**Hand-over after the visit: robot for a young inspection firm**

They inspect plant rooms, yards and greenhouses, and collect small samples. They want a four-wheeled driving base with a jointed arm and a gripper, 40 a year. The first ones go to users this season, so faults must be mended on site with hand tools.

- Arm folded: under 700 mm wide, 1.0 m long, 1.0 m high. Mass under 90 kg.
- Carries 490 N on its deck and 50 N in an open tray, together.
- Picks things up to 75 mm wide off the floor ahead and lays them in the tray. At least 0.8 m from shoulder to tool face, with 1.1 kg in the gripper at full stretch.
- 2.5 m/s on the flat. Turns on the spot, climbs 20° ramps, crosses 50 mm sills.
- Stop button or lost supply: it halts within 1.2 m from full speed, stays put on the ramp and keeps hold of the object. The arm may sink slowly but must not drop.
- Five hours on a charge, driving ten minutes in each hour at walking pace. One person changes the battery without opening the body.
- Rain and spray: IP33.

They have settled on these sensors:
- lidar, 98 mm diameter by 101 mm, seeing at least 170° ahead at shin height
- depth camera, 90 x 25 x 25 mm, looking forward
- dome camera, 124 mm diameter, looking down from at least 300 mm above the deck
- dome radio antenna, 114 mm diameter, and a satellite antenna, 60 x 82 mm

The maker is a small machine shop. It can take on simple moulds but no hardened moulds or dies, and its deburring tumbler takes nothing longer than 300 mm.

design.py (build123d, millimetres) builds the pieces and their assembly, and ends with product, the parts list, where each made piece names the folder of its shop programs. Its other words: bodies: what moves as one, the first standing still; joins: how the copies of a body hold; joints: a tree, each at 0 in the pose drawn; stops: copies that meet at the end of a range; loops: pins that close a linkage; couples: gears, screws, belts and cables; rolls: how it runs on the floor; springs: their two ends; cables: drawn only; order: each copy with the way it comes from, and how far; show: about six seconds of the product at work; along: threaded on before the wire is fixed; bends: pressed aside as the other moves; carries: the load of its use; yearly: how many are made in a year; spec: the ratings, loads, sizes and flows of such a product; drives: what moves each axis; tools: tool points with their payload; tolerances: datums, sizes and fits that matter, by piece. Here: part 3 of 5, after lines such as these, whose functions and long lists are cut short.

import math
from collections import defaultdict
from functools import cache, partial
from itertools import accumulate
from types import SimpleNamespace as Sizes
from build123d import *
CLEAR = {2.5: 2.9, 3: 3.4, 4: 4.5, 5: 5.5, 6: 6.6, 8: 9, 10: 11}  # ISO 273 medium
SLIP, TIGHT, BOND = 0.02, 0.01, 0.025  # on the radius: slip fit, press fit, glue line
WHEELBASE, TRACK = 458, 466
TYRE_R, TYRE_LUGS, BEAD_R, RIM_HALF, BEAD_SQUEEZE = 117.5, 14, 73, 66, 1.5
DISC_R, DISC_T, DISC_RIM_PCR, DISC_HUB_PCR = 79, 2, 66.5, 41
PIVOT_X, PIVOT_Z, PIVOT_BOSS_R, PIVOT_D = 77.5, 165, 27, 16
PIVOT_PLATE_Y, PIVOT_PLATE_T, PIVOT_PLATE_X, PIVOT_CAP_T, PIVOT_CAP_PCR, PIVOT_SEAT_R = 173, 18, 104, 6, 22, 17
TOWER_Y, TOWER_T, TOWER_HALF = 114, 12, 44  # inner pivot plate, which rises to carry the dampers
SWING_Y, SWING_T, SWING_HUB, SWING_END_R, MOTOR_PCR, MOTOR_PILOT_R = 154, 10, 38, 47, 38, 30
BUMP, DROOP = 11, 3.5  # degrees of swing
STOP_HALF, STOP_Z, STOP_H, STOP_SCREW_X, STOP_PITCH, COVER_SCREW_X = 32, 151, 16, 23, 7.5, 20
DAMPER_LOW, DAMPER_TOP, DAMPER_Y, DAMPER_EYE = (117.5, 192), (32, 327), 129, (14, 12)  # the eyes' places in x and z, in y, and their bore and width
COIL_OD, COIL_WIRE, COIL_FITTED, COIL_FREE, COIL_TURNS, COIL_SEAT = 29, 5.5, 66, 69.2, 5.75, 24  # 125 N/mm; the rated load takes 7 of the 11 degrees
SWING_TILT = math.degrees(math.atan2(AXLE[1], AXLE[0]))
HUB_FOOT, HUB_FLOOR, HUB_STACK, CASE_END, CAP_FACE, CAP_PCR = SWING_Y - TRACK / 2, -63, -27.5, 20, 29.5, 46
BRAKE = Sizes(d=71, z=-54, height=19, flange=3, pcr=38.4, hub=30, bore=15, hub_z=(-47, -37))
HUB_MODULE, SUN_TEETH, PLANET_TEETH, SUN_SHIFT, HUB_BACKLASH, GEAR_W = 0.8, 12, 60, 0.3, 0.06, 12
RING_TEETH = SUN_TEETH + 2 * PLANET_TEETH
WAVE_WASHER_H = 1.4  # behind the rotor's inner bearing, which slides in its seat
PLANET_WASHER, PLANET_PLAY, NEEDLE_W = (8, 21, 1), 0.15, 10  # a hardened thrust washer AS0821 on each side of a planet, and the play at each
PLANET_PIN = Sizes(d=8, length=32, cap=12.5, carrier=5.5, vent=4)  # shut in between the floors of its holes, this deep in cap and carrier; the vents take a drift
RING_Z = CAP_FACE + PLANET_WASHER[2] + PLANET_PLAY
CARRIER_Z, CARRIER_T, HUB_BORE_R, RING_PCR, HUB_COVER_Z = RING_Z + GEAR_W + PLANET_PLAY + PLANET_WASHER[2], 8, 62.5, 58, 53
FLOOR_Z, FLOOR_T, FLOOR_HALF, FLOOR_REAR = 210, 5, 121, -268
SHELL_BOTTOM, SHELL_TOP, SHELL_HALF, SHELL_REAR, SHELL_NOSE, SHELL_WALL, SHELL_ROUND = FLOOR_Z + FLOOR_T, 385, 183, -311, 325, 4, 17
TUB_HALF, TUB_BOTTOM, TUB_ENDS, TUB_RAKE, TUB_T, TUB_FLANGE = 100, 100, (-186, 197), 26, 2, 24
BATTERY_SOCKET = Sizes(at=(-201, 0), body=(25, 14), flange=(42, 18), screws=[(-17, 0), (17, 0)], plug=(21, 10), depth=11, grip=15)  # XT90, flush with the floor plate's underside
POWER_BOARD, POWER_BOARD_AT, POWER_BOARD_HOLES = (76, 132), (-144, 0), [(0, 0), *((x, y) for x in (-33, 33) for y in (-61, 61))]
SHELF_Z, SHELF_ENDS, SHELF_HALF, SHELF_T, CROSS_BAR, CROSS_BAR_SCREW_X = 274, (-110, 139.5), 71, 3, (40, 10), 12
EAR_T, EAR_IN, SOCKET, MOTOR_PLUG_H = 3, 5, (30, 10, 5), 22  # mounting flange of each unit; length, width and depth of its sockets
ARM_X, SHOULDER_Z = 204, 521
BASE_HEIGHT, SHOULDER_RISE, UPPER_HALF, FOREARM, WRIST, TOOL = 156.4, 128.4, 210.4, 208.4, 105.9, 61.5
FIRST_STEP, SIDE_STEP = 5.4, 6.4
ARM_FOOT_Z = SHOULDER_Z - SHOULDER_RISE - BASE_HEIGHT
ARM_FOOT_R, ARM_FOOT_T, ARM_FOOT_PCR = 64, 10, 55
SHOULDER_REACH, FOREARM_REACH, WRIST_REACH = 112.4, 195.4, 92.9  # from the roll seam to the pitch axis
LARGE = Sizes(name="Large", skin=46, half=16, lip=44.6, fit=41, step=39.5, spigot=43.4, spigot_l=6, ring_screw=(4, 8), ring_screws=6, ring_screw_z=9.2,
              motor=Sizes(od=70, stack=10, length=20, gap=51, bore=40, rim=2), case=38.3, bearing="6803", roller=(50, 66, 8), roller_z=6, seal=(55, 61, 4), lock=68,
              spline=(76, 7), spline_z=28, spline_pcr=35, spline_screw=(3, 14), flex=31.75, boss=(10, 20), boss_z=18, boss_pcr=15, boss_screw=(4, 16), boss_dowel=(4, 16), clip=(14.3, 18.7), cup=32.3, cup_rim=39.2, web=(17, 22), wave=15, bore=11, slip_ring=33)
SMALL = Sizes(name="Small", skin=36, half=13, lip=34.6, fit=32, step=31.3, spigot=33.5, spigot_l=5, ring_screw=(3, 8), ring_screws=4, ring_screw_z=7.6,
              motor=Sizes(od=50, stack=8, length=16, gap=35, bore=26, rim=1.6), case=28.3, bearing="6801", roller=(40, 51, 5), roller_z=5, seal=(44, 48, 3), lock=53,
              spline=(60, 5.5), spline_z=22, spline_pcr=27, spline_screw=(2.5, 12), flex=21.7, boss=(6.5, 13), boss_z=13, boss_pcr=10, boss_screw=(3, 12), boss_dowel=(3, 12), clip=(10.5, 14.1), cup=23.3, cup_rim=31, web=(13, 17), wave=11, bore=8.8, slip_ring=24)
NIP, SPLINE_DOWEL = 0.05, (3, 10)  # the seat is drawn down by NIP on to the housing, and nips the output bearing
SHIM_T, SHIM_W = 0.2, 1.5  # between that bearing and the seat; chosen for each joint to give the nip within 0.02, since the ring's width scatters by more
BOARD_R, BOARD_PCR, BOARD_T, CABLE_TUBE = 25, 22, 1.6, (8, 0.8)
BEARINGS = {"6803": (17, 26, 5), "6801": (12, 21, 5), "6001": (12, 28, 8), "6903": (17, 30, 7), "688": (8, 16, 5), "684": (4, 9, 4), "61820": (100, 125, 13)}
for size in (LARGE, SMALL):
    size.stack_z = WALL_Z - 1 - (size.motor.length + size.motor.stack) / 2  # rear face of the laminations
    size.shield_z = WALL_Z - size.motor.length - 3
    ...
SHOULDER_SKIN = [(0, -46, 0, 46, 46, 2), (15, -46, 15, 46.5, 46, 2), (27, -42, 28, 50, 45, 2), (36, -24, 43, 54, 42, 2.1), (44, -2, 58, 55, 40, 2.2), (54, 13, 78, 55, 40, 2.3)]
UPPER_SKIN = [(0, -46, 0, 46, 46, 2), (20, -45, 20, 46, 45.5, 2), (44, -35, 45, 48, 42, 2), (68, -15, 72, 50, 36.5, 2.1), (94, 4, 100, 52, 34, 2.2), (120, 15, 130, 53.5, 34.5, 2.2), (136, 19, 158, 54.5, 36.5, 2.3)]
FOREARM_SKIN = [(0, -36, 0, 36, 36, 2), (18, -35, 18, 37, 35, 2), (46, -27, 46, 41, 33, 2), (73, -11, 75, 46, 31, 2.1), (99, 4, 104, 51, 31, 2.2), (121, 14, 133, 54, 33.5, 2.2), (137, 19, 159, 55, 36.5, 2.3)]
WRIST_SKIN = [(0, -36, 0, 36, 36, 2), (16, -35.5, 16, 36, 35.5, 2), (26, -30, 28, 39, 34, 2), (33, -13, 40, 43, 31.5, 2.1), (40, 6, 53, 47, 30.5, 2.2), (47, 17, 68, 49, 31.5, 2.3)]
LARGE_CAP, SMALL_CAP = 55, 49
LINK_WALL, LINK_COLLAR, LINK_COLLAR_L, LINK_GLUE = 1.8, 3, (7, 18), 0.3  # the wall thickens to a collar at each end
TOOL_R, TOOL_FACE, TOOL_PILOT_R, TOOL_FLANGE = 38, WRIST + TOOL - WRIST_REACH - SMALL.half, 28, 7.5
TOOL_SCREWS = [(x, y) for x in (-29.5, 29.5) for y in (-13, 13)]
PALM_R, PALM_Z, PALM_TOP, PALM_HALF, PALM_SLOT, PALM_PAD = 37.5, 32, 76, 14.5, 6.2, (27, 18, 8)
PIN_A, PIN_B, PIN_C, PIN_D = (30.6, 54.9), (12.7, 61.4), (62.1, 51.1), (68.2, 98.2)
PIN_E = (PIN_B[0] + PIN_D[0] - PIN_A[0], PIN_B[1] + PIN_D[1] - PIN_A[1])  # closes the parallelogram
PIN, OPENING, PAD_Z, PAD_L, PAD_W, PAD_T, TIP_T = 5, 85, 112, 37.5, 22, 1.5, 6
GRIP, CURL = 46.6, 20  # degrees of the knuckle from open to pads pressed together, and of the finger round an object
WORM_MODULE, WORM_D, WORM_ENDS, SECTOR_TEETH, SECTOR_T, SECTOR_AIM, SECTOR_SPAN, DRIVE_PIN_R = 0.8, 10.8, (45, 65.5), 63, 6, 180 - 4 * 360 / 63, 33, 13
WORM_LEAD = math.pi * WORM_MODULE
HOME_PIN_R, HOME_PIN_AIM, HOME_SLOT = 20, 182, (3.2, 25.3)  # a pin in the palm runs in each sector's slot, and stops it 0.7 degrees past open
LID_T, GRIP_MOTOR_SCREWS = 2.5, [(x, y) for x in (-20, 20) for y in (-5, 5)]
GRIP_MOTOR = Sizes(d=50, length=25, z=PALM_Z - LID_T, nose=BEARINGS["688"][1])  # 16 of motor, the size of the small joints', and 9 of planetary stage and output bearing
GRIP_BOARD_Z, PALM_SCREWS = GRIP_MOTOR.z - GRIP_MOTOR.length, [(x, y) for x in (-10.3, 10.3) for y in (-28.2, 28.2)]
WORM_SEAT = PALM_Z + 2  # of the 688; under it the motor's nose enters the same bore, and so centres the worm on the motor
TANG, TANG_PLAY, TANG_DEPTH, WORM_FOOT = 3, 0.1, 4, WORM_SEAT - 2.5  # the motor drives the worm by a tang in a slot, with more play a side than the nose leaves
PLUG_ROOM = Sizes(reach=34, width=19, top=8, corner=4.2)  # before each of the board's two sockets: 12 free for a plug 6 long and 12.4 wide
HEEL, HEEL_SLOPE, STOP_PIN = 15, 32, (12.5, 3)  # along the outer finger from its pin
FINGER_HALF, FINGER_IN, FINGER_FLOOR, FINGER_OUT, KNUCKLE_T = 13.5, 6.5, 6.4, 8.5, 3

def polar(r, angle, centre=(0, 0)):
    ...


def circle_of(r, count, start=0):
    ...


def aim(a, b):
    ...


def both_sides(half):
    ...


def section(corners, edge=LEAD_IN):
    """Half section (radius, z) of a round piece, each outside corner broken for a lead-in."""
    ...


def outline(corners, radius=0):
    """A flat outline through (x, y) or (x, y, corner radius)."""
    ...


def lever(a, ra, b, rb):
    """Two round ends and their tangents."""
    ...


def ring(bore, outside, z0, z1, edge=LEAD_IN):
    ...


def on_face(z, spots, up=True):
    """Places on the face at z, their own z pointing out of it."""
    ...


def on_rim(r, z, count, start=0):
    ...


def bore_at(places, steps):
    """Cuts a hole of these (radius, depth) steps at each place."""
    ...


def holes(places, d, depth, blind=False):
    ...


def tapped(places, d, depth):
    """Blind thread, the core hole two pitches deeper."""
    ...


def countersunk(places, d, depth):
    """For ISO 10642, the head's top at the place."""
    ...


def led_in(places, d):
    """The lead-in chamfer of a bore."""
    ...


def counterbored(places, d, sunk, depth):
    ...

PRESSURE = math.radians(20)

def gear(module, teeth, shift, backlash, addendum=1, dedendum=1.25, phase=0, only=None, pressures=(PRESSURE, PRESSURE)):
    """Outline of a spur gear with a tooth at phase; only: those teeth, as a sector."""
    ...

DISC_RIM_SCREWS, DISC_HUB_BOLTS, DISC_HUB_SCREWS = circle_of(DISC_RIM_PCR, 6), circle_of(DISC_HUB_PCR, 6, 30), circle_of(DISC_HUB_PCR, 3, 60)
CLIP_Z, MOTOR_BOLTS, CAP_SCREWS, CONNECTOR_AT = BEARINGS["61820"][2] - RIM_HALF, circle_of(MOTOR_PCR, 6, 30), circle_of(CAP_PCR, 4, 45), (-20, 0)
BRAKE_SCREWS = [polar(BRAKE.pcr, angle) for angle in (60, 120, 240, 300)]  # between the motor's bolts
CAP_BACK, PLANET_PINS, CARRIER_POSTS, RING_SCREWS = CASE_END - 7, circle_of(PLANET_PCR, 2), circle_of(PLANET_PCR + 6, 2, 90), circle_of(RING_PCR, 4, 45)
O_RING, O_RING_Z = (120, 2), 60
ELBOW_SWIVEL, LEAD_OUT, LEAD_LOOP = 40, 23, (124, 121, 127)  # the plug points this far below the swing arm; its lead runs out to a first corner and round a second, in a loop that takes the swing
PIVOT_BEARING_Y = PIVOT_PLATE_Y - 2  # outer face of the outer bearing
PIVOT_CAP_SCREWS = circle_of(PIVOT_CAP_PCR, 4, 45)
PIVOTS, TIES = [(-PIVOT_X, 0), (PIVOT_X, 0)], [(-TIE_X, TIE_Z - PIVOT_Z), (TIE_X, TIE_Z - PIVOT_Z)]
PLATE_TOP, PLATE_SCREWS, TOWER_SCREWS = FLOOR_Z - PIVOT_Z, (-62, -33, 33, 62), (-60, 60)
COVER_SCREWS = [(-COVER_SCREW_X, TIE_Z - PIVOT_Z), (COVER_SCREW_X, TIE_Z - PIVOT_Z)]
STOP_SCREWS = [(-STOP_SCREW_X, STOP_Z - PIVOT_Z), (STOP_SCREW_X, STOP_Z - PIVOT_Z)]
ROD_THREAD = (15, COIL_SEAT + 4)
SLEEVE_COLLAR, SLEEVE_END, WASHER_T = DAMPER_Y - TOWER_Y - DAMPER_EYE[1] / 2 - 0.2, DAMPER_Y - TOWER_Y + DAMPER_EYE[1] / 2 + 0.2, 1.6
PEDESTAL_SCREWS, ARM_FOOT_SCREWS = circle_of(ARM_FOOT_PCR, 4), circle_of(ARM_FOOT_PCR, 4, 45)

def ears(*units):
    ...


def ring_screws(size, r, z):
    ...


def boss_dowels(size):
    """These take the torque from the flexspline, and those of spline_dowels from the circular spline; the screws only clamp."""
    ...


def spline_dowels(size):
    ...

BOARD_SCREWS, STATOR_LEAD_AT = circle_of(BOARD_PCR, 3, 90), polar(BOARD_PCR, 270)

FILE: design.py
def seat_section(size):
    clamp, top = size.roller[0] / 2 + 0.15 * (size.roller[1] - size.roller[0]), size.boss_z + 1.2
    return [(size.boss[0], size.roller_top - 1), (size.roller[0] / 2 - SLIP, size.roller_top - 1), (size.roller[0] / 2 - SLIP, size.roller_top + SHIM_T), (clamp, size.roller_top + SHIM_T), (clamp, top), (size.boss[1] + SLIP, top), (size.boss[1] + SLIP, size.boss_z), (size.boss[0], size.boss_z)]


def make_spline_seat(size):
    """Carries the flexspline, and clamps the output bearing's inner ring."""
    with BuildPart() as seat:
        revolve(section(seat_section(size)), Axis.Z)
        holes(on_face(size.boss_z, circle_of(size.boss_pcr, 6)), CLEAR[size.boss_screw[0]], size.boss_z - size.roller_top + 2)
        holes(on_face(size.boss_z, boss_dowels(size)), size.boss_dowel[0] + 2 * SLIP, size.boss_z - size.roller_top + 2)
    return seat.part


def make_bearing_shim(size):
    """The seat's spigot centres it."""
    return ring(size.roller[0] + 0.1, size.roller[0] + 2 * SHIM_W, 0, SHIM_T, 0)


def make_flexspline(size):
    z = size.boss_z
    with BuildPart() as spline:
        revolve(section([(size.boss[0], z), (size.boss[1], z), (size.boss[1], z + 2), (size.flex, z + 2), (size.flex, size.cover_z - 0.3), (size.flex - 0.5, size.cover_z - 0.3), (size.flex - 0.5, z + 2.5), (size.boss[1], z + 2.5),
                         (size.boss[1], z + 4), (size.boss[0], z + 4)], 0), Axis.Z)
        holes(on_face(z + 4, circle_of(size.boss_pcr, 6)), size.boss_screw[0] + 0.4, 5)
        holes(on_face(z + 4, boss_dowels(size)), size.boss_dowel[0] + 2 * SLIP, 5)
    return spline.part


def make_circular_spline(size):
    with BuildPart() as spline:
        add(ring(2 * size.flex + 0.2, size.spline[0], size.spline_z, size.cover_z))
        holes(on_face(size.cover_z, circle_of(size.spline_pcr, 6)), CLEAR[size.spline_screw[0]], 8)
        holes(on_face(size.cover_z, spline_dowels(size)), SPLINE_DOWEL[0] + 2 * SLIP, 8)
    return spline.part


def make_wave_generator(size):
    (low, high), hub, rim = size.hub_z, size.wave / 2 + 4, size.flex - 0.6
    with BuildPart() as wave:
        revolve(section([(size.wave / 2, low), (hub - 1, low), (hub - 1, size.spline_z + 0.5), (rim, size.spline_z + 0.5), (rim, size.cover_z - 0.5), (hub, size.cover_z - 0.5), (hub, high), (size.wave / 2, high)], 0.2), Axis.Z)
    return wave.part


COVER_T, COVER_HUB, TUBE_SEAT_R = 2.5, 9, CABLE_TUBE[0] / 2 - 2.5 * TIGHT  # the cable tube is pressed in flush, and the long seat holds it true


def cover_section(size):
    z, seat = size.cover_z, size.spline[0] / 2 + SLIP
    return [(TUBE_SEAT_R, z + 0.4), (size.flex + 0.1, z + 0.4), (size.flex + 0.1, z), (seat, z), (seat, z - 1.2), (size.cup_rim, z - 1.2), (size.cup_rim, z + COVER_T), (8, z + COVER_T), (8, z + COVER_HUB), (TUBE_SEAT_R, z + COVER_HUB)]


def make_output_cover(size):
    with BuildPart() as cover:
        revolve(section(cover_section(size)), Axis.Z)
        countersunk(on_face(size.cover_z + COVER_T, circle_of(size.spline_pcr, 6)), size.spline_screw[0], COVER_T + 0.1)
    return cover.part


def tube_ends(size):
    return size.board_z + 1.5, size.cover_z + COVER_HUB


def make_cable_tube(size):
    """Keeps the cable off the rotor, and takes the output's angle back to the board."""
    return ring(CABLE_TUBE[0] - 2 * CABLE_TUBE[1], CABLE_TUBE[0], *tube_ends(size), 0)


def make_gauge_band(size):
    return ring(2 * size.cup + 2.2, 2 * size.cup + 2.6, size.web[0] + 0.5, size.web[1] - 0.5, 0)


def make_motor_encoder(size):
    """The field of its fine poles dies out within 1 mm, short of the output's sensor. It has no steel carrier, which would draw off the output ring's field."""
    seat = BEARINGS[size.bearing][0] / 2 - 0.5
    with BuildPart() as disc:
        revolve(section([(seat, 0), (seat + 1.5, 0), (seat + 1.5, -1.6), (13, -1.6), (13, -4.4), (8, -4.4), (8, -2.6), (seat, -2.6)] if seat < 8 else [(seat, 0), (seat + 1.5, 0), (seat + 1.5, -1.6), (13, -1.6), (13, -4.4), (seat, -4.4)], 0), Axis.Z)
    return disc.part


def make_output_encoder():
    """Bonded flush with the tube's end, with a low-strength retaining compound, and pulled off to open the joint."""
    return ring(CABLE_TUBE[0] + 2 * BOND, 14, 0, 1.5, 0)


def make_driver_board():
    """One board serves both sizes of joint and the gripper."""
    with BuildPart() as board:
        with BuildSketch():
            Circle(BOARD_R)
            Circle(3.6, mode=Mode.SUBTRACT)
            with Locations((0, BOARD_R - 1.5)):
                SlotOverall(7, 4, rotation=90, mode=Mode.SUBTRACT)  # the stator's leads
        extrude(amount=BOARD_T)
        holes(on_face(BOARD_T, [(x, -y) for x, y in BOARD_SCREWS]), 2.7, 2)
    return board.part


SLIP_RING_D, SLIP_RING_PAD = 12.4, 1.5


def make_slip_ring_pad():
    """Keeps the slip ring's body from turning, and lets it follow the tube."""
    return ring(7.4, SLIP_RING_D, 0, SLIP_RING_PAD, 0)


def make_slip_ring_body(size):
    return ring(6.6, SLIP_RING_D, 0, size.slip_ring)


def make_slip_ring_rotor(size):
    """Its ribbed shank is a push fit in the cable tube."""
    return ring(4.2, CABLE_TUBE[0] - 2 * CABLE_TUBE[1] + 0.16, -8 - SLIP_RING_PAD, size.slip_ring - 1)


def lip_section(size):
    return [(size.step, size.half - 1), (size.fit, size.half - 1), (size.fit, 0.4), (size.lip, 0.4), (size.lip, size.half)]

def end_ring_section(size):
    return [*lip_section(size), (size.spigot, size.half), (size.spigot, size.half + size.spigot_l), (size.spigot - 1.5, size.half + size.spigot_l), (size.spigot - 1.5, size.half + 1), (size.step, size.half + 1)]


def lip_screws(size, z):
    return ring_screws(size, size.lip - 0.35, z)


def make_end_ring(size):
    """Bonded into a link's end with epoxy, in a jig; it is screwed to the joint under the band."""
    with BuildPart() as end:
        revolve(section(end_ring_section(size)), Axis.Z)
        countersunk(lip_screws(size, size.ring_screw_z), size.ring_screw[0], size.lip - size.fit + 0.5)
    return end.part


def make_band(size):
    """Silicone, stretched over the screws; it grips the ring on the motor's side only."""
    grip = 0.98 * size.lip
    with BuildPart() as band:
        revolve(section([(grip, 0.2 - size.half), (size.skin, 0.2 - size.half), (size.skin, size.half - 0.5), (size.lip + 0.35, size.half - 0.5), (size.lip + 0.35, -1), (grip, -1)], 0), Axis.Z)
    return band.part


# ---------------------------------------------------------------- Arm links
def eased(rows, count=24):
    """Rows at even steps, on curves that pass through the given ones and never overshoot them."""
    steps = [(math.dist(a[:2], b[:2]) + math.dist(a[2:4], b[2:4])) / 2 for a, b in zip(rows, rows[1:])]
    rates = [[(v - u) / h for u, v in zip(a, b)] for a, b, h in zip(rows, rows[1:], steps)]
    slopes = [rates[0], *([2 * p * q / (p + q) if p * q > 0 else 0 for p, q in zip(a, b)] for a, b in zip(rates, rates[1:])), rates[-1]]
    out = []
    for i in range(count):
        s, k = i * sum(steps) / (count - 1), 0
        while k < len(steps) - 1 and s > steps[k]:
            s, k = s - steps[k], k + 1
        t, h = s / steps[k], steps[k]
        out.append([(1 + 2 * t) * (1 - t) ** 2 * a + t * (1 - t) ** 2 * h * p + t * t * (3 - 2 * t) * b + t * t * (t - 1) * h * q for a, b, p, q in zip(rows[k], rows[k + 1], slopes[k], slopes[k + 1])])
    return out


def oval(throat_x, throat_y, back_x, back_y, half, fullness):
    """One section of a link, in four quarters."""
    a, b = Vector(throat_x, throat_y), Vector(back_x, back_y)
    u, v, edges = (a - b) / 2, Vector(0, 0, half), []
    for p, q in ((u, v), (v, -u), (-u, -v), (-v, u)):
        turns = [(abs(math.cos(k * math.pi / 12)), math.sin(k * math.pi / 12)) for k in range(7)]
        points = [(a + b) / 2 + (p * c + q * s) * (c**fullness + s**fullness) ** (-1 / fullness) for c, s in turns]
        edges.append(Edge.make_spline(points, [q * (math.pi / 12), p * (-math.pi / 12)], parameters=list(range(7)), scale=False))
    return Wire(edges)


def walls_along(line):
    """The wall at each point of a line from end to end of a link: it thickens to the collars."""
    run = [0, *accumulate(math.dist(a, b) for a, b in zip(line, line[1:]))]
    near, far = LINK_COLLAR_L
    return [LINK_WALL + (LINK_COLLAR - LINK_WALL) * min(max((far - min(s, run[-1] - s)) / (far - near), 0), 1) for s in run]


def inside_of(rows):
    """The rows of the room within the wall."""
    out = []
    walls = {i: walls_along([row[i:i + 2] for row in rows]) for i in (0, 2)}
    flanks = walls_along([((row[0] + row[2]) / 2, (row[1] + row[3]) / 2) for row in rows])
    for k, row in enumerate(rows):
        before, after = rows[max(k - 1, 0)], rows[min(k + 1, len(rows) - 1)]
        across = Vector(row[2] - row[0], row[3] - row[1]).normalized()
        ends = []
        for i, way in ((0, 1), (2, -1)):
            normal = Vector(0, 0, way).cross(Vector(after[i] - before[i], after[i + 1] - before[i + 1])).normalized()
            ends += tuple(Vector(row[i], row[i + 1]) + (normal if 0 < k < len(rows) - 1 else across * way) * walls[i][k])[:2]
        out.append((*ends, row[4] - flanks[k], row[5]))
    return out


def tube_between(outer, inner):
    """The wall between two lofts that end in the same planes."""
    ends, sides = lambda loft: loft.faces().filter_by(lambda f: f.is_planar).sort_by(Axis.X), lambda loft: loft.faces().filter_by(lambda f: not f.is_planar)
    rims = [Face(a.outer_wire(), [b.outer_wire()]) for a, b in zip(ends(outer), ends(inner))]
    return Solid(Shell([*sides(outer), *sides(inner), *rims])).fix()


def link_rows(skin, reach, pitch, mouth, cap):
    """The skin's rows, and those that close it round the pitch joint."""
    r, k = pitch.skin, pitch.skin / LARGE.skin
    throat, rise = reach - r, cap - mouth
    return eased([*skin, (throat - 5 * k, mouth + 10 * k, reach - 0.2 * r, cap, 0.91 * r, 2.3), (throat - 2 * k, mouth + 8 * k, reach + 0.42 * r, cap - 2 * k, 0.96 * r, 2.25),
                  (throat - 0.5, mouth + 5.5 * k, reach + 0.82 * r, cap - 0.26 * rise, 0.99 * r, 2.1), (throat, mouth + 3 * k, reach + 0.985 * r, mouth + 0.36 * rise, r, 2), (throat, mouth, reach + r, mouth, r, 2)])


def link_ends(reach, roll, pitch, mouth):
    """The joint at each end of a link, and its frame, with z out of the link."""
    return (roll, Rot(0, -90, 0) * Rot(0, 0, 45)), (pitch, Pos(reach, mouth, 0) * Rot(90, 0, 0) * Rot(0, 0, 45))


def link_socket(size, beyond):
    """The end ring's socket, which runs out into the wall at 45 degrees."""
    r, depth = size.spigot + LINK_GLUE, size.spigot_l + 0.3
    return [(r, -beyond), (r, depth), (r - 4, depth + 4)]


def lofted(rows):
    return Solid.make_loft([oval(*row) for row in rows])


def link(skin, reach, roll, pitch, step, cap):
    """A link that bends from a roll joint's seam (x = 0) round to the mouth of a pitch joint at x = reach."""
    rows = link_rows(skin, reach, pitch, pitch.half - step, cap)
    with BuildPart() as shell:
        add(tube_between(lofted(rows), lofted(inside_of(rows))))
        for size, end in link_ends(reach, roll, pitch, pitch.half - step):
            bore_at([end], link_socket(size, 1))
    return shell.part


LINKS = {"Shoulder link": (SHOULDER_SKIN, SHOULDER_REACH, LARGE, LARGE, FIRST_STEP, LARGE_CAP), "Upper arm link": (UPPER_SKIN, UPPER_HALF - LARGE.half, LARGE, LARGE, SIDE_STEP, LARGE_CAP),
         "Forearm link": (FOREARM_SKIN, FOREARM_REACH, SMALL, LARGE, SIDE_STEP, LARGE_CAP), "Wrist link": (WRIST_SKIN, WRIST_REACH, SMALL, SMALL, 0, SMALL_CAP)}


def make_shoulder_link():
    return link(*LINKS["Shoulder link"])


def make_upper_arm_link():
    return link(*LINKS["Upper arm link"])


def make_forearm_link():
    return link(*LINKS["Forearm link"])


def make_wrist_link():
    return link(*LINKS["Wrist link"])


BASE_DEPTH = SHOULDER_Z - SHOULDER_REACH - LARGE.half - ARM_FOOT_Z  # from the first joint's middle down to the mounting face
BASE_LEDGE, BASE_SOCKET_Z = BASE_DEPTH - 22, BASE_DEPTH - 48
ARM_BASE_SECTION = [*lip_section(LARGE), (LARGE.skin, LARGE.half), (LARGE.skin, BASE_DEPTH - ARM_FOOT_T), (ARM_FOOT_R, BASE_DEPTH - ARM_FOOT_T), (ARM_FOOT_R, BASE_DEPTH), (44 - SLIP, BASE_DEPTH), (44 - SLIP, BASE_DEPTH + 3),
                    (LARGE.step, BASE_DEPTH + 3), (LARGE.step, BASE_LEDGE + 7), (29, BASE_LEDGE + 7), (29, BASE_LEDGE), (LARGE.step, BASE_LEDGE)]
CONTROLLER_R, CONTROLLER_SCREWS, ARM_SOCKET = 38, circle_of(34, 3, 90), on_rim(LARGE.skin, BASE_SOCKET_Z, 1, 90)[0]


def make_arm_base():
    """z runs down from the first joint's middle."""
    with BuildPart() as base:
        revolve(section(ARM_BASE_SECTION), Axis.Z)
        countersunk(lip_screws(LARGE, LARGE.ring_screw_z), LARGE.ring_screw[0], LARGE.lip - LARGE.fit + 0.5)
        holes(on_face(BASE_DEPTH - ARM_FOOT_T, ARM_FOOT_SCREWS, False), CLEAR[6], ARM_FOOT_T + 0.1)
        holes(on_face(BASE_LEDGE + 7, CONTROLLER_SCREWS), 3, 7.1)
        holes([ARM_SOCKET], 12, 8)
    return base.part


def make_arm_controller():
    """Its parts face the ledge's opening."""
    with BuildPart() as controller:
        add(ring(0, 2 * CONTROLLER_R, 0, BOARD_T, 0))
        with Locations((0, 0, -5)):
            Box(40, 36, 10)
        holes(on_face(BOARD_T, CONTROLLER_SCREWS), 3.2, 2)
    return controller.part


def make_arm_socket():
    """M12 power and Ethernet connector with its plug."""
    with BuildPart() as socket:
        revolve(section([(0, -9), (6, -9), (6, 0), (8, 0), (8, 14), (6, 22), (0, 22)]), Axis.Z)
    return socket.part


BUTTON_Z, BUTTON_TURN, LIGHT_PIPE = 51, 76, (3, 12.5)
TOOL_SECTION = [*lip_section(SMALL), (SMALL.skin, SMALL.half), (TOOL_R, 26), (TOOL_R, TOOL_FACE), (TOOL_PILOT_R, TOOL_FACE), (TOOL_PILOT_R, TOOL_FACE - 3), (18.5, TOOL_FACE - 3), (18.5, TOOL_FACE - TOOL_FLANGE), (28.8, TOOL_FACE - TOOL_FLANGE),
                (28.8, BUTTON_Z - 7), (TOOL_R - 2.7, BUTTON_Z - 7), (TOOL_R - 2.7, 26), (SMALL.step, 26)]
TOOL_BUTTONS = [at for turn in (BUTTON_TURN, -BUTTON_TURN) for at in on_rim(TOOL_R, BUTTON_Z, 1, 180 + turn)]
TOOL_LAMPS = [at for turn in (BUTTON_TURN + 25, -BUTTON_TURN - 25) for at in on_rim(TOOL_R, BUTTON_Z, 1, 180 + turn)]


def make_tool_interface():
    with BuildPart() as tool:
        revolve(section(TOOL_SECTION), Axis.Z)
        countersunk(lip_screws(SMALL, SMALL.ring_screw_z), SMALL.ring_screw[0], SMALL.lip - SMALL.fit + 0.5)
        tapped(on_face(TOOL_FACE, TOOL_SCREWS), 4, 9.5)
        holes(on_face(TOOL_FACE - TOOL_FLANGE, BOARD_SCREWS, False), 2.5, TOOL_FLANGE - 2.9)
        holes(TOOL_BUTTONS, 10, 11)
        holes(TOOL_LAMPS, LIGHT_PIPE[0], 11)
    return tool.part


def make_wrist_button():
    with BuildPart() as button:
        revolve(section([(0, -10), (5, -10), (5, 0), (6, 0), (6, 1), (4, 1), (4, 1.4), (0, 1.4)], 0), Axis.Z)
    return button.part


def make_light_pipe():
    """Bonded in with clear silicone, it shuts a lamp's hole and reaches in to the lamp on the wrist board."""
    r, length = LIGHT_PIPE[0] / 2 - BOND, LIGHT_PIPE[1]
    with BuildPart() as pipe:
        revolve(section([(0, -length), (r, -length), (r, 0), (1.9, 0), (1.5, 0.5), (0, 0.5)]), Axis.Z)
    return pipe.part


WRIST_LEADS, TOOL_LEADS = [polar(10.5, 18 * k - 27) for k in range(4)], [(-15, 3 * k - 4.5) for k in range(4)]  # soldered: supply and bus in, and on to the gripper


def make_wrist_board():
    with BuildPart() as board:
        with BuildSketch():
            Circle(BOARD_R)
            Circle(7.5, mode=Mode.SUBTRACT)
        extrude(amount=BOARD_T)
        holes(on_face(BOARD_T, [(x, -y) for x, y in BOARD_SCREWS]), 2.7, 2)
    return board.part


# ---------------------------------------------------------------- Gripper; finger pieces lie in x (outward) and y (along the gripper)
COUPLING_SECTION = [(BOARD_R + 1, -2.8), (TOOL_PILOT_R - SLIP, -2.8), (TOOL_PILOT_R - SLIP, 0), (PALM_R, 0), (PALM_R, PALM_Z), (GRIP_MOTOR.nose / 2 + SLIP, PALM_Z), (GRIP_MOTOR.nose / 2 + SLIP, GRIP_MOTOR.z), (BOARD_R + 1, GRIP_MOTOR.z)]
PALM_SCREW_SUNK, TOOL_SCREW_SUNK, COUPLING_SEAM, COUPLING_ROUND = 19, 10, (1, 0.3), 3


def make_coupling():
    with BuildPart() as coupling:
        revolve(section(COUPLING_SECTION), Axis.Z)
        revolve(Plane.XZ * outline([(0, -3), (PALM_R, -3), (PALM_R, PALM_Z, COUPLING_ROUND), (0, PALM_Z)]), Axis.Z, mode=Mode.INTERSECT)
        counterbored(on_face(PALM_Z, TOOL_SCREWS), 4, TOOL_SCREW_SUNK, PALM_Z + 0.1)
        counterbored(on_face(-2.8, PALM_SCREWS, False), 3, 2.8 + PALM_SCREW_SUNK, PALM_Z + 2.9)
        countersunk(on_face(PALM_Z, GRIP_MOTOR_SCREWS), 3, LID_T + 0.1)
        with BuildSketch(Plane.XY.offset(PLUG_ROOM.top)):
            RectangleRounded(2 * PLUG_ROOM.reach, PLUG_ROOM.width, PLUG_ROOM.corner)
        extrude(amount=-PLUG_ROOM.top - 3, mode=Mode.SUBTRACT)
        with Locations(*((0, side * PALM_R, PALM_Z / 2) for side in (1, -1))):  # a seam under each finger
            Box(COUPLING_SEAM[0], 2 * COUPLING_SEAM[1], PALM_Z, mode=Mode.SUBTRACT)
    return coupling.part


def make_grip_motor():
    """The driver board is screwed to the rim of its back, over the encoder ring; the worm's foot reaches into its nose."""
    back, r, nose, tip = -GRIP_MOTOR.length, GRIP_MOTOR.d / 2, GRIP_MOTOR.nose / 2 - SLIP, WORM_SEAT - 0.2 - GRIP_MOTOR.z
    with BuildPart() as motor:
        revolve(section([(0, back + 1.6), (18.5, back + 1.6), (18.5, back), (r, back), (r, 0), (nose, 0), (nose, tip), (6, tip), (6, 1), (2.55, 1), (2.55, -4), (0, -4)]), Axis.Z)
        holes(on_face(0, GRIP_MOTOR_SCREWS), 3, 6.5)
        holes(on_face(back, BOARD_SCREWS, False), 2.5, 5.5)
    return motor.part


def make_grip_motor_shaft():
    end = WORM_FOOT + TANG_DEPTH - 0.5 - GRIP_MOTOR.z
    with BuildPart() as shaft:
        add(ring(0, 5, -3.5, end))
        with Locations((0, 0, end)), GridLocations(0, TANG - 2 * TANG_PLAY + 2, 1, 2):
            Box(6, 2, 2 * TANG_DEPTH, mode=Mode.SUBTRACT)
    return shaft.part


THRUST = (6, 12, 4.5)


def make_thrust_race():
    """With its balls."""
    return ring(THRUST[0] + 0.2, THRUST[1], 1.35, THRUST[2], 0.2)


def make_thrust_washer():
    return ring(THRUST[0], THRUST[1] - 0.2, 0, 1.3, 0.2)


WORM_TOP_SEAT, HOME_PIN = PALM_TOP - 6, polar(HOME_PIN_R, HOME_PIN_AIM, PIN_A)
PALM_BORES = [(16 - TIGHT, WORM_SEAT + 5), (13, WORM_TOP_SEAT), (9 - TIGHT, WORM_TOP_SEAT + 4), (7, PALM_TOP + 1)]  # bearing 688, worm and thrust bearing, bearing 684, and through


def make_palm():
    """x across the fingers, y outward."""
    half = [(33, PALM_Z, 0), (31, 42, 8), (PIN_A[0] + 10.5, PIN_A[1] + 1, 8), (17, PALM_TOP, 8)]
    sector_room = lambda top: outline([(-PALM_SLOT, 36.5), (PALM_SLOT, 36.5), (PALM_SLOT, top), (-PALM_SLOT, top)], 5.2)
    with BuildPart() as palm:
        extrude(Plane.YZ * outline([*half, *((-y, z, r) for y, z, r in half[::-1])]), PALM_HALF, both=True)
        for side in (1, -1):
            with Locations((0, side * 30, PALM_TOP / 2)):
                Box(2 * PALM_SLOT, 40, 2 * PALM_TOP, mode=Mode.SUBTRACT)
            extrude(Plane.XZ.offset(side * 12) * sector_room(PALM_TOP + 10), 4.5, both=True, mode=Mode.SUBTRACT)
        extrude(Plane.XZ * sector_room(WORM_TOP_SEAT), 12, both=True, mode=Mode.SUBTRACT)
        for d, top in PALM_BORES:
            holes(on_face(PALM_Z, [(0, 0)], False), d, top - PALM_Z)
        led_in(on_face(PALM_Z, [(0, 0)], False), PALM_BORES[0][0])
        tapped(on_face(PALM_Z, PALM_SCREWS, False), 3, 8)
        holes([Pos(PALM_HALF, side * y, z) * Rot(0, 90, 0) for y, z in (PIN_A, PIN_B) for side in (1, -1)], PIN - 2 * TIGHT, 2 * PALM_HALF + 1)
        holes([Pos(PALM_HALF, side * HOME_PIN[0], HOME_PIN[1]) * Rot(0, 90, 0) for side in (1, -1)], 3 - 2 * TIGHT, 2 * PALM_HALF + 1)
    return palm.part


def make_palm_pad():
    """What the fingers wrap round bears on it; it also shuts the worm's bore."""
    with BuildPart() as pad:
        with BuildSketch():
            RectangleRounded(*PALM_PAD[:2], 2)
        extrude(amount=PALM_PAD[2])
    return pad.part


WORM_TIP, WORM_ROOT = WORM_D / 2 + WORM_MODULE, WORM_D / 2 - 1.25 * WORM_MODULE
WORM_GAP = WORM_LEAD / 2 + 0.12  # at the pitch line, with the backlash
WORM_RUN_OUT = WORM_TIP - WORM_ROOT + 0.1  # both ends are chamfered to the root, so that the thread leaves no feather edge
WORM_SECTION = [(0, WORM_FOOT), (3.9, WORM_FOOT), (3.9, WORM_SEAT - 0.6), (4, WORM_SEAT), (4, WORM_SEAT + 5), (5, WORM_SEAT + 5), (5, WORM_ENDS[0] - 4), (WORM_ROOT - 0.1, WORM_ENDS[0] - 4), (WORM_ROOT - 0.1, WORM_ENDS[0]),
                (WORM_TIP, WORM_ENDS[0] + WORM_RUN_OUT), (WORM_TIP, WORM_ENDS[1] - WORM_RUN_OUT), (WORM_ROOT - 0.1, WORM_ENDS[1]), (THRUST[0] / 2, WORM_ENDS[1]), (THRUST[0] / 2, WORM_TOP_SEAT - 0.4), (2, WORM_TOP_SEAT - 0.4), (2, WORM_TOP_SEAT + 4), (0, WORM_TOP_SEAT + 4)]


def make_worm():
    """Single start, right-handed, and self-locking; on +x its groove lies at the height of the knuckles' pins."""
    half = lambda r: WORM_GAP / 2 + (r - WORM_D / 2) * math.tan(math.radians(20))
    outer = WORM_TIP + 0.2
    groove = Solid.sweep(section([(WORM_ROOT, -half(WORM_ROOT)), (outer, -half(outer)), (outer, half(outer)), (WORM_ROOT, half(WORM_ROOT))], 0), Wire([Edge.make_helix(WORM_LEAD, WORM_LEAD, WORM_D / 2)]), is_frenet=True)
    with BuildPart() as worm:
        add(Rot(0, 0, 40) * Solid.revolve(section(WORM_SECTION), 360, Axis.Z))
        for turn in range(-5, 5):
            add(Pos(0, 0, PIN_A[1] + turn * WORM_LEAD) * groove, mode=Mode.SUBTRACT)
        with Locations((0, 0, WORM_FOOT)):
            Box(10, TANG, 2 * TANG_DEPTH, mode=Mode.SUBTRACT)
    return worm.part


SECTOR_HELIX = math.degrees(math.atan(WORM_MODULE / WORM_D))
SECTOR_PHASE = 90 / SECTOR_TEETH  # a quarter pitch: turned over, it suits the worm's other side
SECTOR_TIP, THROAT_R, THROAT_DEPTH = WORM_MODULE * (SECTOR_TEETH / 2 + 1), 5, 0.9  # the rim is hollowed to lie round the worm


def sector_outline():
    with BuildSketch(mode=Mode.PRIVATE) as flat:
        tip = SECTOR_TIP + THROAT_DEPTH
        lean = SECTOR_SPAN + 90
        with BuildLine():
            ThreePointArc(polar(tip, -SECTOR_SPAN), (tip, 0), polar(tip, SECTOR_SPAN))
            ThreePointArc(polar(6, lean - 13), (-6, 0), polar(6, 13 - lean))
            for side in (1, -1):
                Line(polar(tip, side * SECTOR_SPAN), polar(6, side * (lean - 13)))
        make_face()
        for side in (1, -1):  # the rim ends in a gap between teeth
            end = SECTOR_PHASE + side * 5.5 * 360 / SECTOR_TEETH
            add(outline([polar(SECTOR_TIP - 2, end), polar(tip + 1, end), polar(tip + 1, end + side * 10), polar(SECTOR_TIP - 2, end + side * 10)]), mode=Mode.SUBTRACT)
    return flat.sketch


def home_slot():
    with BuildSketch(mode=Mode.PRIVATE) as slot:
        SlotArc(Edge.make_three_point_arc(*(polar(HOME_PIN_R, side * HOME_SLOT[1]) for side in (-1, 0, 1))), HOME_SLOT[0])
    return slot.sketch


def throat(z):
    """How far the worm's pitch circle falls back at z from the sector's middle plane; the teeth follow it."""
    return WORM_D / 2 - math.sqrt((WORM_D / 2) ** 2 - z**2)


def sector_teeth(z):
    """The teeth that the worm's section at z generates."""
    r, rise, wrap, shift = WORM_D / 2, WORM_MODULE / 2, math.asin(2 * z / WORM_D), throat(z) / WORM_MODULE
    pressures = [math.atan(math.tan(PRESSURE) * math.cos(wrap) + side * rise * z / r**2) for side in (1, -1)]
    return Pos(0, 0, z) * gear(WORM_MODULE, SECTOR_TEETH, shift, 0.12, 1.2, phase=SECTOR_PHASE + math.degrees(wrap) / SECTOR_TEETH, only=range(-8, 9), pressures=pressures)


def make_worm_sector():
    """Hard-rolled bronze on the hardened worm, in grease (friction 0.08 to 0.11). It is throated: its teeth wrap 67 degrees of the worm
    and touch it along lines, with 260 MPa at the rated torque and 430 at the peak."""
    with BuildPart() as sector:
        add(Solid.make_loft([sector_teeth(k * SECTOR_T / 4).outer_wire() for k in range(-2, 3)]))
        Cylinder(20, SECTOR_T)
        extrude(sector_outline(), SECTOR_T / 2, both=True, mode=Mode.INTERSECT)
        Torus(SECTOR_TIP + THROAT_R, THROAT_R, rotation=(0, 0, 180), mode=Mode.SUBTRACT)
        extrude(home_slot(), SECTOR_T, both=True, mode=Mode.SUBTRACT)
        holes(on_face(SECTOR_T / 2, [(0, 0)]), PIN + 0.04, SECTOR_T + 1)
        holes(on_face(SECTOR_T / 2, [(DRIVE_PIN_R, 0)]), 4 - 2 * TIGHT, SECTOR_T + 1)
    return sector.part


FINGER_AIM, INNER_AIM = aim(PIN_C, PIN_D), aim(PIN_B, PIN_E)
FINGER_L, INNER_L = math.dist(PIN_C, PIN_D), math.dist(PIN_B, PIN_E)
DRIVE_PIN, SPRING_PIN = polar(DRIVE_PIN_R, SECTOR_AIM, PIN_A), polar(13, aim(PIN_C, PIN_A) - 8, PIN_C)


def make_knuckle():
    """Its heel lies on the outer finger's floor, and at the end of the curl on the finger's stop pin."""
    on_finger, back = lambda x, y: polar(y, FINGER_AIM + 90, polar(x, FINGER_AIM, PIN_C)), polar(12, SECTOR_AIM + 120, PIN_A)
    wrap = FINGER_AIM + 270 - aim(PIN_C, back) % 360 - math.degrees(math.acos(FINGER_FLOOR / math.dist(PIN_C, back)))
    nose = polar(FINGER_FLOOR / math.cos(math.radians(wrap / 2)), FINGER_AIM - 90 - wrap / 2, PIN_C)
    touch = polar(1.5, -90 - HEEL_SLOPE, polar(math.hypot(*STOP_PIN), aim((0, 0), STOP_PIN) - CURL))
    instep = lambda x: on_finger(x, touch[1] - (x - touch[0]) * math.tan(math.radians(HEEL_SLOPE)))
    corners = [(*back, 8), (*nose, FINGER_FLOOR), (*on_finger(HEEL, -FINGER_FLOOR), 0.6), (*instep(HEEL), 0.6), (*instep(6.5), 3), (*polar(9, 80, PIN_A), 20),
               (*polar(7, SECTOR_AIM - 45, DRIVE_PIN), 4), (*polar(7, SECTOR_AIM + 45, DRIVE_PIN), 4)]
    with BuildPart() as knuckle:
        extrude(outline(corners), KNUCKLE_T)
        holes(on_face(KNUCKLE_T, [PIN_A, PIN_C]), PIN + 0.04, 4)
        holes(on_face(KNUCKLE_T, [DRIVE_PIN]), 4 - 2 * TIGHT, 4)
        holes(on_face(KNUCKLE_T, [SPRING_PIN]), 3 - 2 * TIGHT, 4)
    return knuckle.part


def make_outer_finger():
    """A channel from pin C (the origin) along x to pin D; its back is toward -y."""
    with BuildPart() as finger:
        extrude(outline([(-7, -FINGER_OUT, 2), (FINGER_L - 4, -FINGER_OUT, 2), (FINGER_L + 6, -3, 3), (FINGER_L + 6, 5.5, 4), (-7, FINGER_IN, 5)]), FINGER_HALF, both=True)
        with Locations((0, 10 - FINGER_FLOOR, 0)):
            Box(200, 20, 2 * PALM_SLOT, mode=Mode.SUBTRACT)
        extrude(Plane.XZ * outline(both_sides([(FINGER_L + 14, PALM_SLOT), (FINGER_L - 9, PALM_SLOT)]), 3.2), 20, both=True, mode=Mode.SUBTRACT)
        holes(on_face(FINGER_HALF, [(0, 0), (FINGER_L, 0)]), PIN - 2 * TIGHT, 2 * FINGER_HALF + 1)
        holes(on_face(FINGER_HALF, [STOP_PIN]), 3 - 2 * TIGHT, 2 * FINGER_HALF + 1)
    return finger.part


INNER_FORK, INNER_NOSE, INNER_HOLES = PALM_HALF + 5, 11, [(15, 0), (23, 0)]


def make_inner_knuckle():
    """Forked at both ends, from pin B (the origin) along x to pin E."""
    plan = [(-6, INNER_FORK), (30, INNER_FORK, 10), (INNER_L - 8, INNER_NOSE, 10), (INNER_L + 6, INNER_NOSE), (INNER_L + 6, PALM_SLOT), (INNER_L - 13, PALM_SLOT, 3.2)]
    root = [(26, PALM_HALF + 0.3, 3.2), (-6, PALM_HALF + 0.3)]
    with BuildPart() as knuckle:
        extrude(lever((0, 0), 5.5, (INNER_L, 0), 5.5), INNER_FORK, both=True)
        extrude(Plane.XZ * outline([*plan, *((x, -z, *r) for x, z, *r in plan[::-1]), *((x, -z, *r) for x, z, *r in root[::-1]), *root]), 6, both=True, mode=Mode.INTERSECT)
        holes(on_face(INNER_FORK, [(0, 0)]), PIN + 0.04, 2 * INNER_FORK + 1)
        holes(on_face(INNER_FORK, [(INNER_L, 0)]), PIN - 2 * TIGHT, 2 * INNER_FORK + 1)
        holes(on_face(INNER_FORK, INNER_HOLES) + on_face(-INNER_FORK, INNER_HOLES, False), 2, 3, blind=True)
    return knuckle.part


TIP_BACK, TIP_SCREW_Z = OPENING / 2 + PAD_T + TIP_T, PAD_Z + 7


def make_distal_link():
    corners = [(PIN_E[0] - 7, PIN_E[1] - 4, 4), (PIN_D[0] + 3, PIN_D[1] - 7, 4.5), (PIN_D[0] + 7, PIN_D[1] + 3, 4.5), (TIP_BACK + 10, PAD_Z, 6), (TIP_BACK + 9, PAD_Z + 15, 5), (TIP_BACK, PAD_Z + 15), (TIP_BACK, PAD_Z - 1.6, 1.6), (PIN_E[0] - 6, PAD_Z - 1.6, 2)]
    with BuildPart() as distal:
        extrude(outline(corners), PALM_SLOT - 0.2, both=True)
        holes(on_face(PALM_SLOT, [PIN_D, PIN_E]), PIN + 0.04, 2 * PALM_SLOT + 1)
        counterbored([Pos(TIP_BACK + 10, TIP_SCREW_Z, 0) * Rot(0, 90, 0)], 4, 5, 10.5)
    return distal.part


def make_fingertip():
    """From its lower end along x; the pad's side is z = 0."""
    with BuildPart() as tip:
        extrude(outline(both_sides([(PAD_L, PAD_W / 2, 2), (0, PAD_W / 2, 2)])), TIP_T)
        holes(on_face(TIP_T, [(TIP_SCREW_Z - PAD_Z, 0)]), 4, TIP_T + 1)
    return tip.part


def make_pad():
    with BuildPart() as pad:
        extrude(outline(both_sides([(PAD_L, PAD_W / 2, 2), (0, PAD_W / 2, 2)])), -PAD_T)
    return pad.part


SPRING_WIRE, SPRING_R, SPRING_LEG = 0.9, 3.6, 15


def spring_legs():
    """Root and tip of each leg, about pin C. They cross: one lies under the knuckle's pin, the other outside the finger's stop pin.
    Wound up by 45 degrees, they press the finger on to the knuckle's heel with 51 N mm, twice what its weight asks."""
    legs = []
    for reach, bearing, side in ((math.dist(PIN_C, SPRING_PIN), aim(PIN_C, SPRING_PIN), 1), (math.hypot(*STOP_PIN), FINGER_AIM + aim((0, 0), STOP_PIN), -1)):
        way = bearing + side * math.degrees(math.asin((SPRING_R + 1.5 + SPRING_WIRE / 2 - 0.15) / reach))
        root = polar(SPRING_R, way - side * 90)
        legs.append((root, polar(SPRING_LEG, way, root)))
    return legs


def make_finger_spring():
    with BuildPart() as spring:
        add(ring(2 * SPRING_R - SPRING_WIRE, 2 * SPRING_R + SPRING_WIRE, -2.5, 2.5, 0))
        for (root, tip), z in zip(spring_legs(), (-1.9, 1.9)):
            with BuildSketch(Plane((*root, z), z_dir=(tip[0] - root[0], tip[1] - root[1], 0))):
                Circle(SPRING_WIRE / 2 - 0.01)
            extrude(amount=math.dist(root, tip))
    return spring.part


# ---------------------------------------------------------------- Where every copy lies, what it moves with, and when it goes in
PLACES, BODIES, JOINS, JOINTS, COUPLES, DRIVES = defaultdict(list), defaultdict(list, chassis=[]), [], [], [], []
STOPS, LOOPS, SPRINGS, BENDS, WHEELS, SCREWS, MOTORS = [], [], [], [], [], {}, {}
UP, DOWN, FLIP = (0, 0, 1), (0, 0, -1), Rot(180, 0, 0)


def point(frame, *at):
    return [round(v, 3) for v in (frame * Pos(*at)).position]


def heading(frame, way=UP):
    return [round(v, 5) + 0.0 for v in ((frame * Pos(*way)).position - frame.position).normalized()]


def copy_of(name, body, at):
    PLACES[name].append(at)
    BODIES[body].append(f"{name}-{len(PLACES[name])}")
    return BODIES[body][-1]


class Bench(list):
    """The steps that build the robot, or a group that is built aside. Ways are in the piece's own frame."""

    def put(self, name, body, at, /, way=UP, travel=60, join=None, **words):
        made = copy_of(name, body, at)
        self.append({"put": [made], **(words if "in_place" in words or "path" in words or not self else {"from": heading(at, way), "travel": travel, **words})})
        if join:
            JOINS.append([made, *join])
        return made

    def put_all(self, name, body, places, way=UP, travel=40, join=None):
        ways = defaultdict(list)
        for at in places:
            ways[tuple(heading(at, way))].append(copy_of(name, body, at))
        self += [{"put": copies, "from": list(side), "travel": travel} for side, copies in ways.items()]
        copies = [made for copies in ways.values() for made in copies]
        JOINS.extend([made, *join] for made in copies if join)
        return copies

    def put_unit(self, parts, way=UP, travel=60):
        """The parts (name, body, place) of one bought unit."""
        copies = [copy_of(*part) for part in parts]
        self.append({"put": copies, **({"from": heading(parts[0][2], way), "travel": travel} if self else {})})
        return copies

    def screw(self, kind, d, length, body, frame, places):
        name = f"{kind} screw {'' if kind == 'Tapping' else 'M'}{d}x{length}"
        SCREWS[name] = kind, d, length
        return self.put_all(name, body, [frame * at for at in places], UP, length + 8)

    def clinch(self, sheet, thickness, frame, places):
        """A self-clinching nut behind each hole."""
        self.put_all("Clinch nut M4", "chassis", [frame * at * Pos(0, 0, -thickness) * FLIP for at in places], travel=8, join=(sheet, "press"))

    def bearing(self, name, at, inner_body, outer_body, way=UP, travel=60):
        return self.put_unit([(f"{name} inner", inner_body, at), (f"{name} outer", outer_body, at)], way, travel)

    def put_group(self, name, bench, frame, way=UP, travel=100):
        self += [{"group": name, "steps": bench}, {"put": ["@" + name], **({"from": heading(frame, way), "travel": travel} if self else {})}]


def hinge(name, on, moves, frame, axis=UP, **words):
    JOINTS.append({"name": name, "type": "hinge", "on": on, "moves": moves, "at": point(frame, 0, 0, 0), "axis": heading(frame, axis), **words})


def pressed(*pairs):
    JOINS.extend([a, b, "press"] for a, b in pairs)

def hub_motor(corner, swing, at, turn, tyre_turn):
    """One wheel, on the stator's frame at; turn: how far the wheel stands turned."""
    wheel, rotor, axle = f"{corner} wheel", f"{corner} rotor", (0, 0, heading(at)[1])
    spun = at * Rot(0, 0, round(turn * RING_TEETH / 360) * 360 / RING_TEETH)
    bench = Bench()
    case = bench.put("Stator case", swing, at)
    main = bench.bearing("Wheel bearing", at * Pos(0, 0, -RIM_HALF), swing, wheel, travel=100)
    bench.put("Hub circlip", swing, at * Pos(0, 0, CLIP_Z + 0.05), travel=85, join=(case, "snap"))
    bench.put("Wave washer", swing, at * Pos(0, 0, HUB_FLOOR - 8 - WAVE_WASHER_H), travel=100)
    bench.put("Wheel brake", swing, at * Pos(0, 0, BRAKE.z), travel=80)
    bench.screw("Cap", 3, 8, swing, at, on_face(BRAKE.z + BRAKE.flange, BRAKE_SCREWS))
    stator = bench.put("Wheel stator", swing, at * Pos(0, 0, HUB_STACK), join=(case, "glue"))
    spindle = Bench()
    pinion = spindle.put("Pinion shaft", rotor, at)
    hub = spindle.put("Rotor hub", rotor, at, travel=80, join=(pinion, "press"))
    magnets = spindle.put("Wheel magnet ring", rotor, at * Pos(0, 0, HUB_STACK), travel=80, join=(hub, "glue"))
    spindle.put("Brake hub", rotor, at, DOWN, 40, join=(pinion, "press"))
    back = spindle.bearing("Bearing 6001", at * Pos(0, 0, HUB_FLOOR - 8), rotor, swing, DOWN, 20)
    front = spindle.bearing("Bearing 6001", at * Pos(0, 0, CAP_BACK), rotor, swing, travel=40)  # over the pinion, with the shaft's other end on the anvil
    bench.put_group(f"{corner} spindle", spindle, at)
    lid = Bench()
    cap = lid.put("Motor cap", swing, at)
    lid.put_all("Dowel 8x32", swing, [at * Pos(*spot, CAP_FACE - PLANET_PIN.cap) for spot in PLANET_PINS], join=(cap, "press"))
    bench.put_group(f"{corner} cap", lid, at, travel=50)
    JOINS.append([front[1], cap, "glue"])  # a slip fit with retaining compound; the wave washer holds the ring against the cap's shoulder
    bench.screw("Countersunk", 4, 16, swing, at, on_face(CAP_FACE, CAP_SCREWS))
    planets = []
    bench.put_all("Planet washer", swing, [at * Pos(*spot, CAP_FACE) for spot in PLANET_PINS])
    for k, spot in enumerate(PLANET_PINS):
        body, seat, planet = f"{corner} planet {k + 1}", at * Pos(*spot, RING_Z) * Rot(0, 0, 180 / PLANET_TEETH), Bench()
        planets.append(planet.put("Planet", body, seat))
        planet.put("Needle bearing", body, seat, travel=20, join=(planets[-1], "press"))
        bench.put_group(body, planet, at, travel=40)
        hinge(body, swing, body, seat, axle)
    bench.put_all("Planet washer", swing, [at * Pos(*spot, CARRIER_Z - PLANET_WASHER[2]) for spot in PLANET_PINS])
    bench.put_all("Carrier post", swing, [at * Pos(*spot, CAP_FACE) for spot in CARRIER_POSTS])
    carrier = bench.put("Carrier", swing, at, travel=30)
    bench.screw("Countersunk", 6, 35, swing, at, on_face(CARRIER_Z + CARRIER_T, CARRIER_POSTS))
    outer = bench.bearing("Bearing 6903", at * Pos(0, 0, HUB_COVER_Z), swing, wheel, travel=20)
    rim = bench.put("Rim", wheel, spun, travel=150)
    tyre = bench.put("Tyre", wheel, Pos(at.position) * Rot(90, 0, 0) * Rot(0, 0, tyre_turn), (0, 0, -axle[2]), 160, join=(rim, "press"))  # its beads are clamped from the sides too
    bench.put("Bead ring", wheel, spun * Pos(0, 0, -RIM_HALF - DISC_T), DOWN, 40)
    bench.screw("Button", 4, 10, wheel, spun, on_face(-RIM_HALF - DISC_T, DISC_RIM_SCREWS, False))
    drum = Bench()
    cover = drum.put("Hub cover", wheel, spun)
    drum.put("Hub seal", wheel, spun * Pos(0, 0, O_RING_Z), travel=20)
    annulus = drum.put("Ring gear", wheel, spun * Pos(0, 0, RING_Z), DOWN, 20)
    drum.screw("Cap", 4, 20, wheel, spun, on_face(RING_Z, RING_SCREWS, False))
    bench.put_group(f"{corner} drum", drum, at, travel=60)
    bench.put("Wheel disc", wheel, spun * Pos(0, 0, RIM_HALF), travel=20)
    bench.screw("Button", 4, 10, wheel, spun, on_face(RIM_HALF + DISC_T, DISC_RIM_SCREWS + DISC_HUB_SCREWS))
    bench.screw("Hexagon", 4, 10, wheel, spun, on_face(RIM_HALF + DISC_T, DISC_HUB_BOLTS))
    pressed((main[0], case), (main[1], rim), (back[0], pinion), (front[0], pinion), (outer[0], carrier), (outer[1], cover))
    hinge(wheel, swing, wheel, at, axle)
    hinge(rotor, swing, rotor, at, axle)
    COUPLES.extend([{"follows": f"{corner} planet 1", "drive": wheel, "ratio": RING_TEETH / PLANET_TEETH, "between": [planets[0], annulus]},
                    {"follows": rotor, "drive": f"{corner} planet 1", "ratio": -PLANET_TEETH / SUN_TEETH, "between": [pinion, planets[0]]},
                    {"follows": f"{corner} planet 2", "drive": rotor, "ratio": -SUN_TEETH / PLANET_TEETH, "between": [planets[1], pinion]}])
    DRIVES.append({"joint": wheel, "by": [stator, magnets], "rated": 35, "peak": 60, "speed": 1220, "brake": True})  # 19 A and 32 A through 11 to 1; set to 2.5 m/s; the drive holds it to 500 W
    WHEELS.append([wheel, tyre])
    MOTORS[corner] = at
    return bench


WHEEL_TURNS = {"front right": (117, 16), "rear right": (43, 3), "front left": (101, 7), "rear left": (51, 7)}  # of the disc and of the tread


def side_frame(side):
    """x along the robot, y up, z outward."""
    return Rot(0, 0, 0 if side == "right" else 180) * Rot(90, 0, 0)


def damper_bolt(bench, body, sleeve):
    bench.put("Washer M8", body, sleeve * Pos(0, 0, SLEEVE_END), travel=10)
    bench.screw("Hexagon", 8, 35, body, sleeve, [Pos(0, 0, SLEEVE_END + WASHER_T)])


def connector_frame(stator):
    """On every corner the plug is swivelled downward."""
    seat = stator * on_face(HUB_FOOT - SWING_T, [CONNECTOR_AT], False)[0]
    return seat * Rot(0, 0, math.copysign(ELBOW_SWIVEL, heading(seat, (0, 1, 0))[2]))


def suspension(robot, side, tower_bearings):
    frame, tails = side_frame(side), {}
    for way, bearing in zip((-1, 1), tower_bearings):
        corner = f"{corner_end(side, way)} {side}"
        swing, damper, rod = f"{corner} swing", f"{corner} damper", f"{corner} damper rod"
        pivot = frame * Pos(way * PIVOT_X, PIVOT_Z)
        tilt = SWING_TILT if way > 0 else 180 - SWING_TILT
        stator = frame * Pos(way * WHEELBASE / 2, TYRE_R, TRACK / 2) * Rot(0, 0, tilt)
        low, top = (frame * Pos(way * x, z, DAMPER_Y) for x, z in (DAMPER_LOW, DAMPER_TOP))
        strut = Rot(0, 0, aim((way * DAMPER_LOW[0], DAMPER_LOW[1]), (way * DAMPER_TOP[0], DAMPER_TOP[1])) - 90) * Rot(-90, 0, 0)
        bench = Bench()
        arm = bench.put("Swing arm" if way > 0 else "Mirrored swing arm", swing, pivot * Pos(0, 0, SWING_Y))
        shaft = bench.put("Pivot shaft", swing, pivot, join=(arm, "press"))
        bench.put_group(f"{corner} hub", hub_motor(corner, swing, stator, WHEEL_TURNS[corner][0] - tilt, WHEEL_TURNS[corner][1]), frame, travel=80)
        bench.screw("Hexagon", 6, 20, swing, stator, on_face(HUB_FOOT - SWING_T, MOTOR_BOLTS, False))
        bench.put("Motor connector", swing, connector_frame(stator), travel=20)
        shock = Bench()
        cylinder, piston = shock.put_unit([("Damper body", damper, top * strut), ("Damper rod", rod, low * strut)])
        BENDS.append([shock.put("Bump rubber", rod, low * strut * Pos(0, 0, ROD_THREAD[1]), DOWN, 30, join=(piston, "press")), cylinder])
        coil = shock.put("Coil spring", "chassis", low * strut * Pos(0, 0, COIL_SEAT), DOWN, 80)
        shock.put("Damper eye", rod, low * strut, DOWN, 20)
        on_arm, on_tower = low * Pos(0, 0, SWING_Y - SWING_T - DAMPER_Y) * FLIP, top * Pos(0, 0, TOWER_Y - DAMPER_Y)
        shock.put("Damper sleeve", swing, on_arm, DOWN, 25)
        shock.put("Damper sleeve", "chassis", on_tower, DOWN, 25)
        bench.put_group(f"{corner} shock", shock, frame, DOWN, 50)
        damper_bolt(bench, swing, on_arm)
        robot.put_group(f"{corner} corner", bench, frame, travel=110)
        damper_bolt(robot, "chassis", on_tower)
        JOINS.append([bearing[0], shaft, "glue"])  # a slip fit with retaining compound: nothing is pressed through the balls
        hinge(swing, "chassis", swing, pivot * Pos(0, 0, SWING_Y), (0, 0, way), range=[-DROOP, BUMP])
        hinge(damper, "chassis", damper, top)
        JOINTS.append({"name": rod, "type": "slide", "on": damper, "moves": rod, "at": point(low, 0, 0, 0), "axis": heading(low * strut)})  # the swing's stops keep it between 150 and 163 from eye to eye
        LOOPS.append({"between": [rod, swing], "at": point(low, 0, 0, 0), "axis": heading(frame)})
        SPRINGS.append({"copy": coil, "from": [rod, point(low * strut, 0, 0, COIL_SEAT)], "to": [damper, point(low * strut, 0, 0, COIL_SEAT + COIL_FITTED)]})
        tails[swing] = arm, shaft, pivot
    face = frame * Pos(0, PIVOT_Z, PIVOT_PLATE_Y)
    robot.put_all("Tie tube", "chassis", [frame * Pos(x, PIVOT_Z + z, TOWER_Y) for x, z in TIES], travel=80)
    robot.put("Pivot plate", "chassis", face, travel=60)
    robot.screw("Cap", 6, 65, "chassis", face, on_face(-7, TIES))
    robot.screw("Cap", 5, 14, "chassis", face, [Pos(x, PLATE_TOP + FLOOR_T, -PIVOT_PLATE_T / 2) * Rot(-90, 0, 0) for x in PLATE_SCREWS])
    for swing, (arm, shaft, pivot) in tails.items():
        cartridge, seat = Bench(), pivot * Pos(0, 0, PIVOT_PLATE_Y)
        housing = cartridge.put("Pivot housing", "chassis", seat)
        bearing = cartridge.bearing("Bearing 6001", pivot * Pos(0, 0, PIVOT_BEARING_Y - 8), swing, "chassis", DOWN, 20)
        robot.put_group(f"{swing} housing", cartridge, frame, travel=40)
        robot.screw("Cap", 4, 10, "chassis", seat, on_face(PIVOT_CAP_T - 3.5, PIVOT_CAP_SCREWS))
        robot.put("Nut M10", swing, pivot * Pos(0, 0, PIVOT_BEARING_Y), travel=20)
        pressed((bearing[0], shaft), (bearing[1], housing))
    stop = Bench()
    stop.put("Centre plate", "chassis", face)
    block = stop.put("Stop block", "chassis", face * Pos(0, STOP_Z - PIVOT_Z), DOWN, 20)
    stop.put_all("Washer M6", "chassis", [face * at for at in on_face(4, STOP_SCREWS)], travel=10)
    stop.screw("Cap", 6, 20, "chassis", face, on_face(4 + WASHER_T, STOP_SCREWS))
    robot.put_group(f"{side} stop", stop, frame, travel=80)
    robot.screw("Cap", 5, 12, "chassis", face, on_face(4, COVER_SCREWS))
    STOPS.extend({"joint": swing, "at": end, "between": [arm, block]} for swing, (arm, *_) in tails.items() for end in (-DROOP, BUMP))


def corner_end(side, way):
    return "front" if (way > 0) == (side == "right") else "rear"


FLOOR, SHELF, TUB = Pos(0, 0, SHELL_BOTTOM), Pos(0, 0, SHELF_Z + SHELF_T), Pos(0, 0, TUB_BOTTOM)
POWER_BOARD_FRAME = FLOOR * Pos(*POWER_BOARD_AT, 6)
BATTERY_PLUG = Pos(*BATTERY_SOCKET.at, FLOOR_Z) * FLIP


def put_units(bench, units, frame):
    for name, size, at in units:
        bench.put(name, "chassis", frame * at, travel=90)
        bench.screw("Cap", 4, 8, "chassis", frame, on_face(EAR_T, ears((name, size, at))))
